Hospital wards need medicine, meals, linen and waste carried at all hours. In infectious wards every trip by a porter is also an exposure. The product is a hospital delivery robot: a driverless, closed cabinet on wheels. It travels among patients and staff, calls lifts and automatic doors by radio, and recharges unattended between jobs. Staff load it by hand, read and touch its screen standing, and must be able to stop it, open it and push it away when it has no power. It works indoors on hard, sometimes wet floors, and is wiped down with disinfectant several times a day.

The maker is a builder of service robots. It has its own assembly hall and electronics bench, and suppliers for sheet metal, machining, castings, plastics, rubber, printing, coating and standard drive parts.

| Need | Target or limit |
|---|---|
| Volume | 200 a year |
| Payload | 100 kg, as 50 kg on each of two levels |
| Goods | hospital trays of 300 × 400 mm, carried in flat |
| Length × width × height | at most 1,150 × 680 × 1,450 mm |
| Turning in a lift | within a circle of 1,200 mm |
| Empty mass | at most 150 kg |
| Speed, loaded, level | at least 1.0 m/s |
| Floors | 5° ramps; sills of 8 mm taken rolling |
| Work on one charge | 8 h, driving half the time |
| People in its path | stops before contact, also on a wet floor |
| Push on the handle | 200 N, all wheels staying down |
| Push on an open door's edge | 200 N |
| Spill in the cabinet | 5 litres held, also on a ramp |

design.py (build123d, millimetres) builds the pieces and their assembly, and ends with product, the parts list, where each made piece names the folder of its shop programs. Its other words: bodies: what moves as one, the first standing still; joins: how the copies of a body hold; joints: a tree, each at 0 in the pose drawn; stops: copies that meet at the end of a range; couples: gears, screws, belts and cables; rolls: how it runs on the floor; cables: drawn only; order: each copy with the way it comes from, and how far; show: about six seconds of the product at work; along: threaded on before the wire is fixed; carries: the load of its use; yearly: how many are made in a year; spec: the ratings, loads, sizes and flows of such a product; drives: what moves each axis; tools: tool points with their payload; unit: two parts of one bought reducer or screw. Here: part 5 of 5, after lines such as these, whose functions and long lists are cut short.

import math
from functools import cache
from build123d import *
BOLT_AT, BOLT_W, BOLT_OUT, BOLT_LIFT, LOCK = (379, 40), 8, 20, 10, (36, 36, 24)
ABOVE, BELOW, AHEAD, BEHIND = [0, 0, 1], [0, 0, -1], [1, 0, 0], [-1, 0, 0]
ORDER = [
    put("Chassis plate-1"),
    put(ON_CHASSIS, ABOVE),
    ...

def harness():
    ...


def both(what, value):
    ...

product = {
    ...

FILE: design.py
    # Rails and what they feed:
    #   25.6 V, 40 A: battery - main fuse - main switch. The strips charge the battery at 20 A through its own port, which is dead until docked.
    #     The pack's shunt counts the charge in and out; its gauge tells the computer charge, current and temperature over CAN. The robot docks at 10 % at the latest.
    #   25.6 V drives, 21 A rated, 45 A for seconds: main switch - contactor - right driver - left driver.
    #     The precharge relay fills the drivers' capacitors through 22 ohms for 0.5 s before the contactor closes.
    #     Each driver has one cable to its motor's phases and brake, and one to its encoder and Hall sensors.
    #   25.6 V (20 to 29.2), 10 A: main switch - control fuse - regulator and converter.
    #   24 V, 4 A: regulator - interface board, which switches both locks and the four lights (1.8 A);
    #     regulator - safety relay - safety controller, and from it tilt sensor, precharge relay, the contactor's coil, the drivers' logic and both brakes (1.4 A).
    #   12 V, 8 A: converter - fan and computer; the computer's cables feed screen, radio, lidar, camera, readers and speakers.
    #   5 V, 1 A: on the interface board, for its controller, CAN, sonars and dock eye.
    #     The board's 24 V outputs have JST XH plugs, its 5 V and signal leads JST PH; each CAN and RS-485 plug has a TVS array.
    #   The controls draw 115 W, or 128 W through the converters; driving loaded takes 70 W more.
    #   Driving half the time, the mean is 163 W: 8.5 hours on 90 % of 1536 Wh.
    # Stops. Each is a driven quick stop at 1.5 m/s2 (SS1); the controller cuts torque and brake supply when both encoders stand, after 1 s at the latest.
    #   Stop button, safety edges and brake release open the safety relay. Its instant contacts start that stop; its delayed ones cut the feed of the
    #     controller's outputs to torque-off channels, brakes and contactor. Only the start button resets it; the computer stays on.
    #     One pole of that button closes the relay's 24 V reset loop; the other pulls the interface board's 3.3 V start input to ground.
    #   The lidar's outputs go to the controller alone. Its warning field slows the robot at 0.5 m/s2; its protective field stops it with the contactor closed.
    #     It drives on by itself once the field that is selected has been clear for 2 s.
    #   The controller selects the field by both wheels' speed and direction and by the tilt sensor, and stops a robot that outruns its field.
    #   Fields from the bumper, and the longest stop in each (0.1 s response, grip 0.3, downhill, and as if all the load lay at the back wall, which the tray stops prevent):
    #     to 1.18 m/s: 1.25 m, stops in 1.05 (0.58 dry);  to 0.6 m/s: 0.5 m, 0.3;  to 0.3 m/s, for doors and lifts: 0.2 m, 0.09;
    #     on slopes of 1.5 to 5 degrees, to 0.3 m/s: 0.5 m, 0.33;  turning on the spot: a circle of 0.6 m radius about the axle's middle.
    #   Creeping at 0.05 m/s mutes the field, so the robot can always back or turn away, and dock; the edges guard it then, and it stops in 3 mm.
    #   The lever behind the flap frees both brakes with 20 N, without power; the loaded robot then rolls with about 80 N.
    "cables": harness(),
    "order": ORDER,
    "show": [
        {"light": True, "seconds": 0.3},
        {"move": {"roll": 700}, "seconds": 2},
        {"move": both("bolt", BOLT_LIFT), "seconds": 0.3},
        {"move": both("door", 105), "seconds": 1.4},
        {"move": both("door", 0), "seconds": 1.2},
        {"move": both("bolt", 0), "seconds": 0.3},
        {"move": {"roll": 0}, "seconds": 1.5},
    ],
    "spec": {
        "grams": 123000,
        "size": [1010, 595, 1300],
        "volts": 25.6,
        "run_hours": 8,
        "loads": [{"joint": "left door", "newtons": 200}, {"joint": "left wheel", "newton_metres": 25}, {"on": "Handle-1", "newtons": 200, "way": AHEAD}],
    },
}
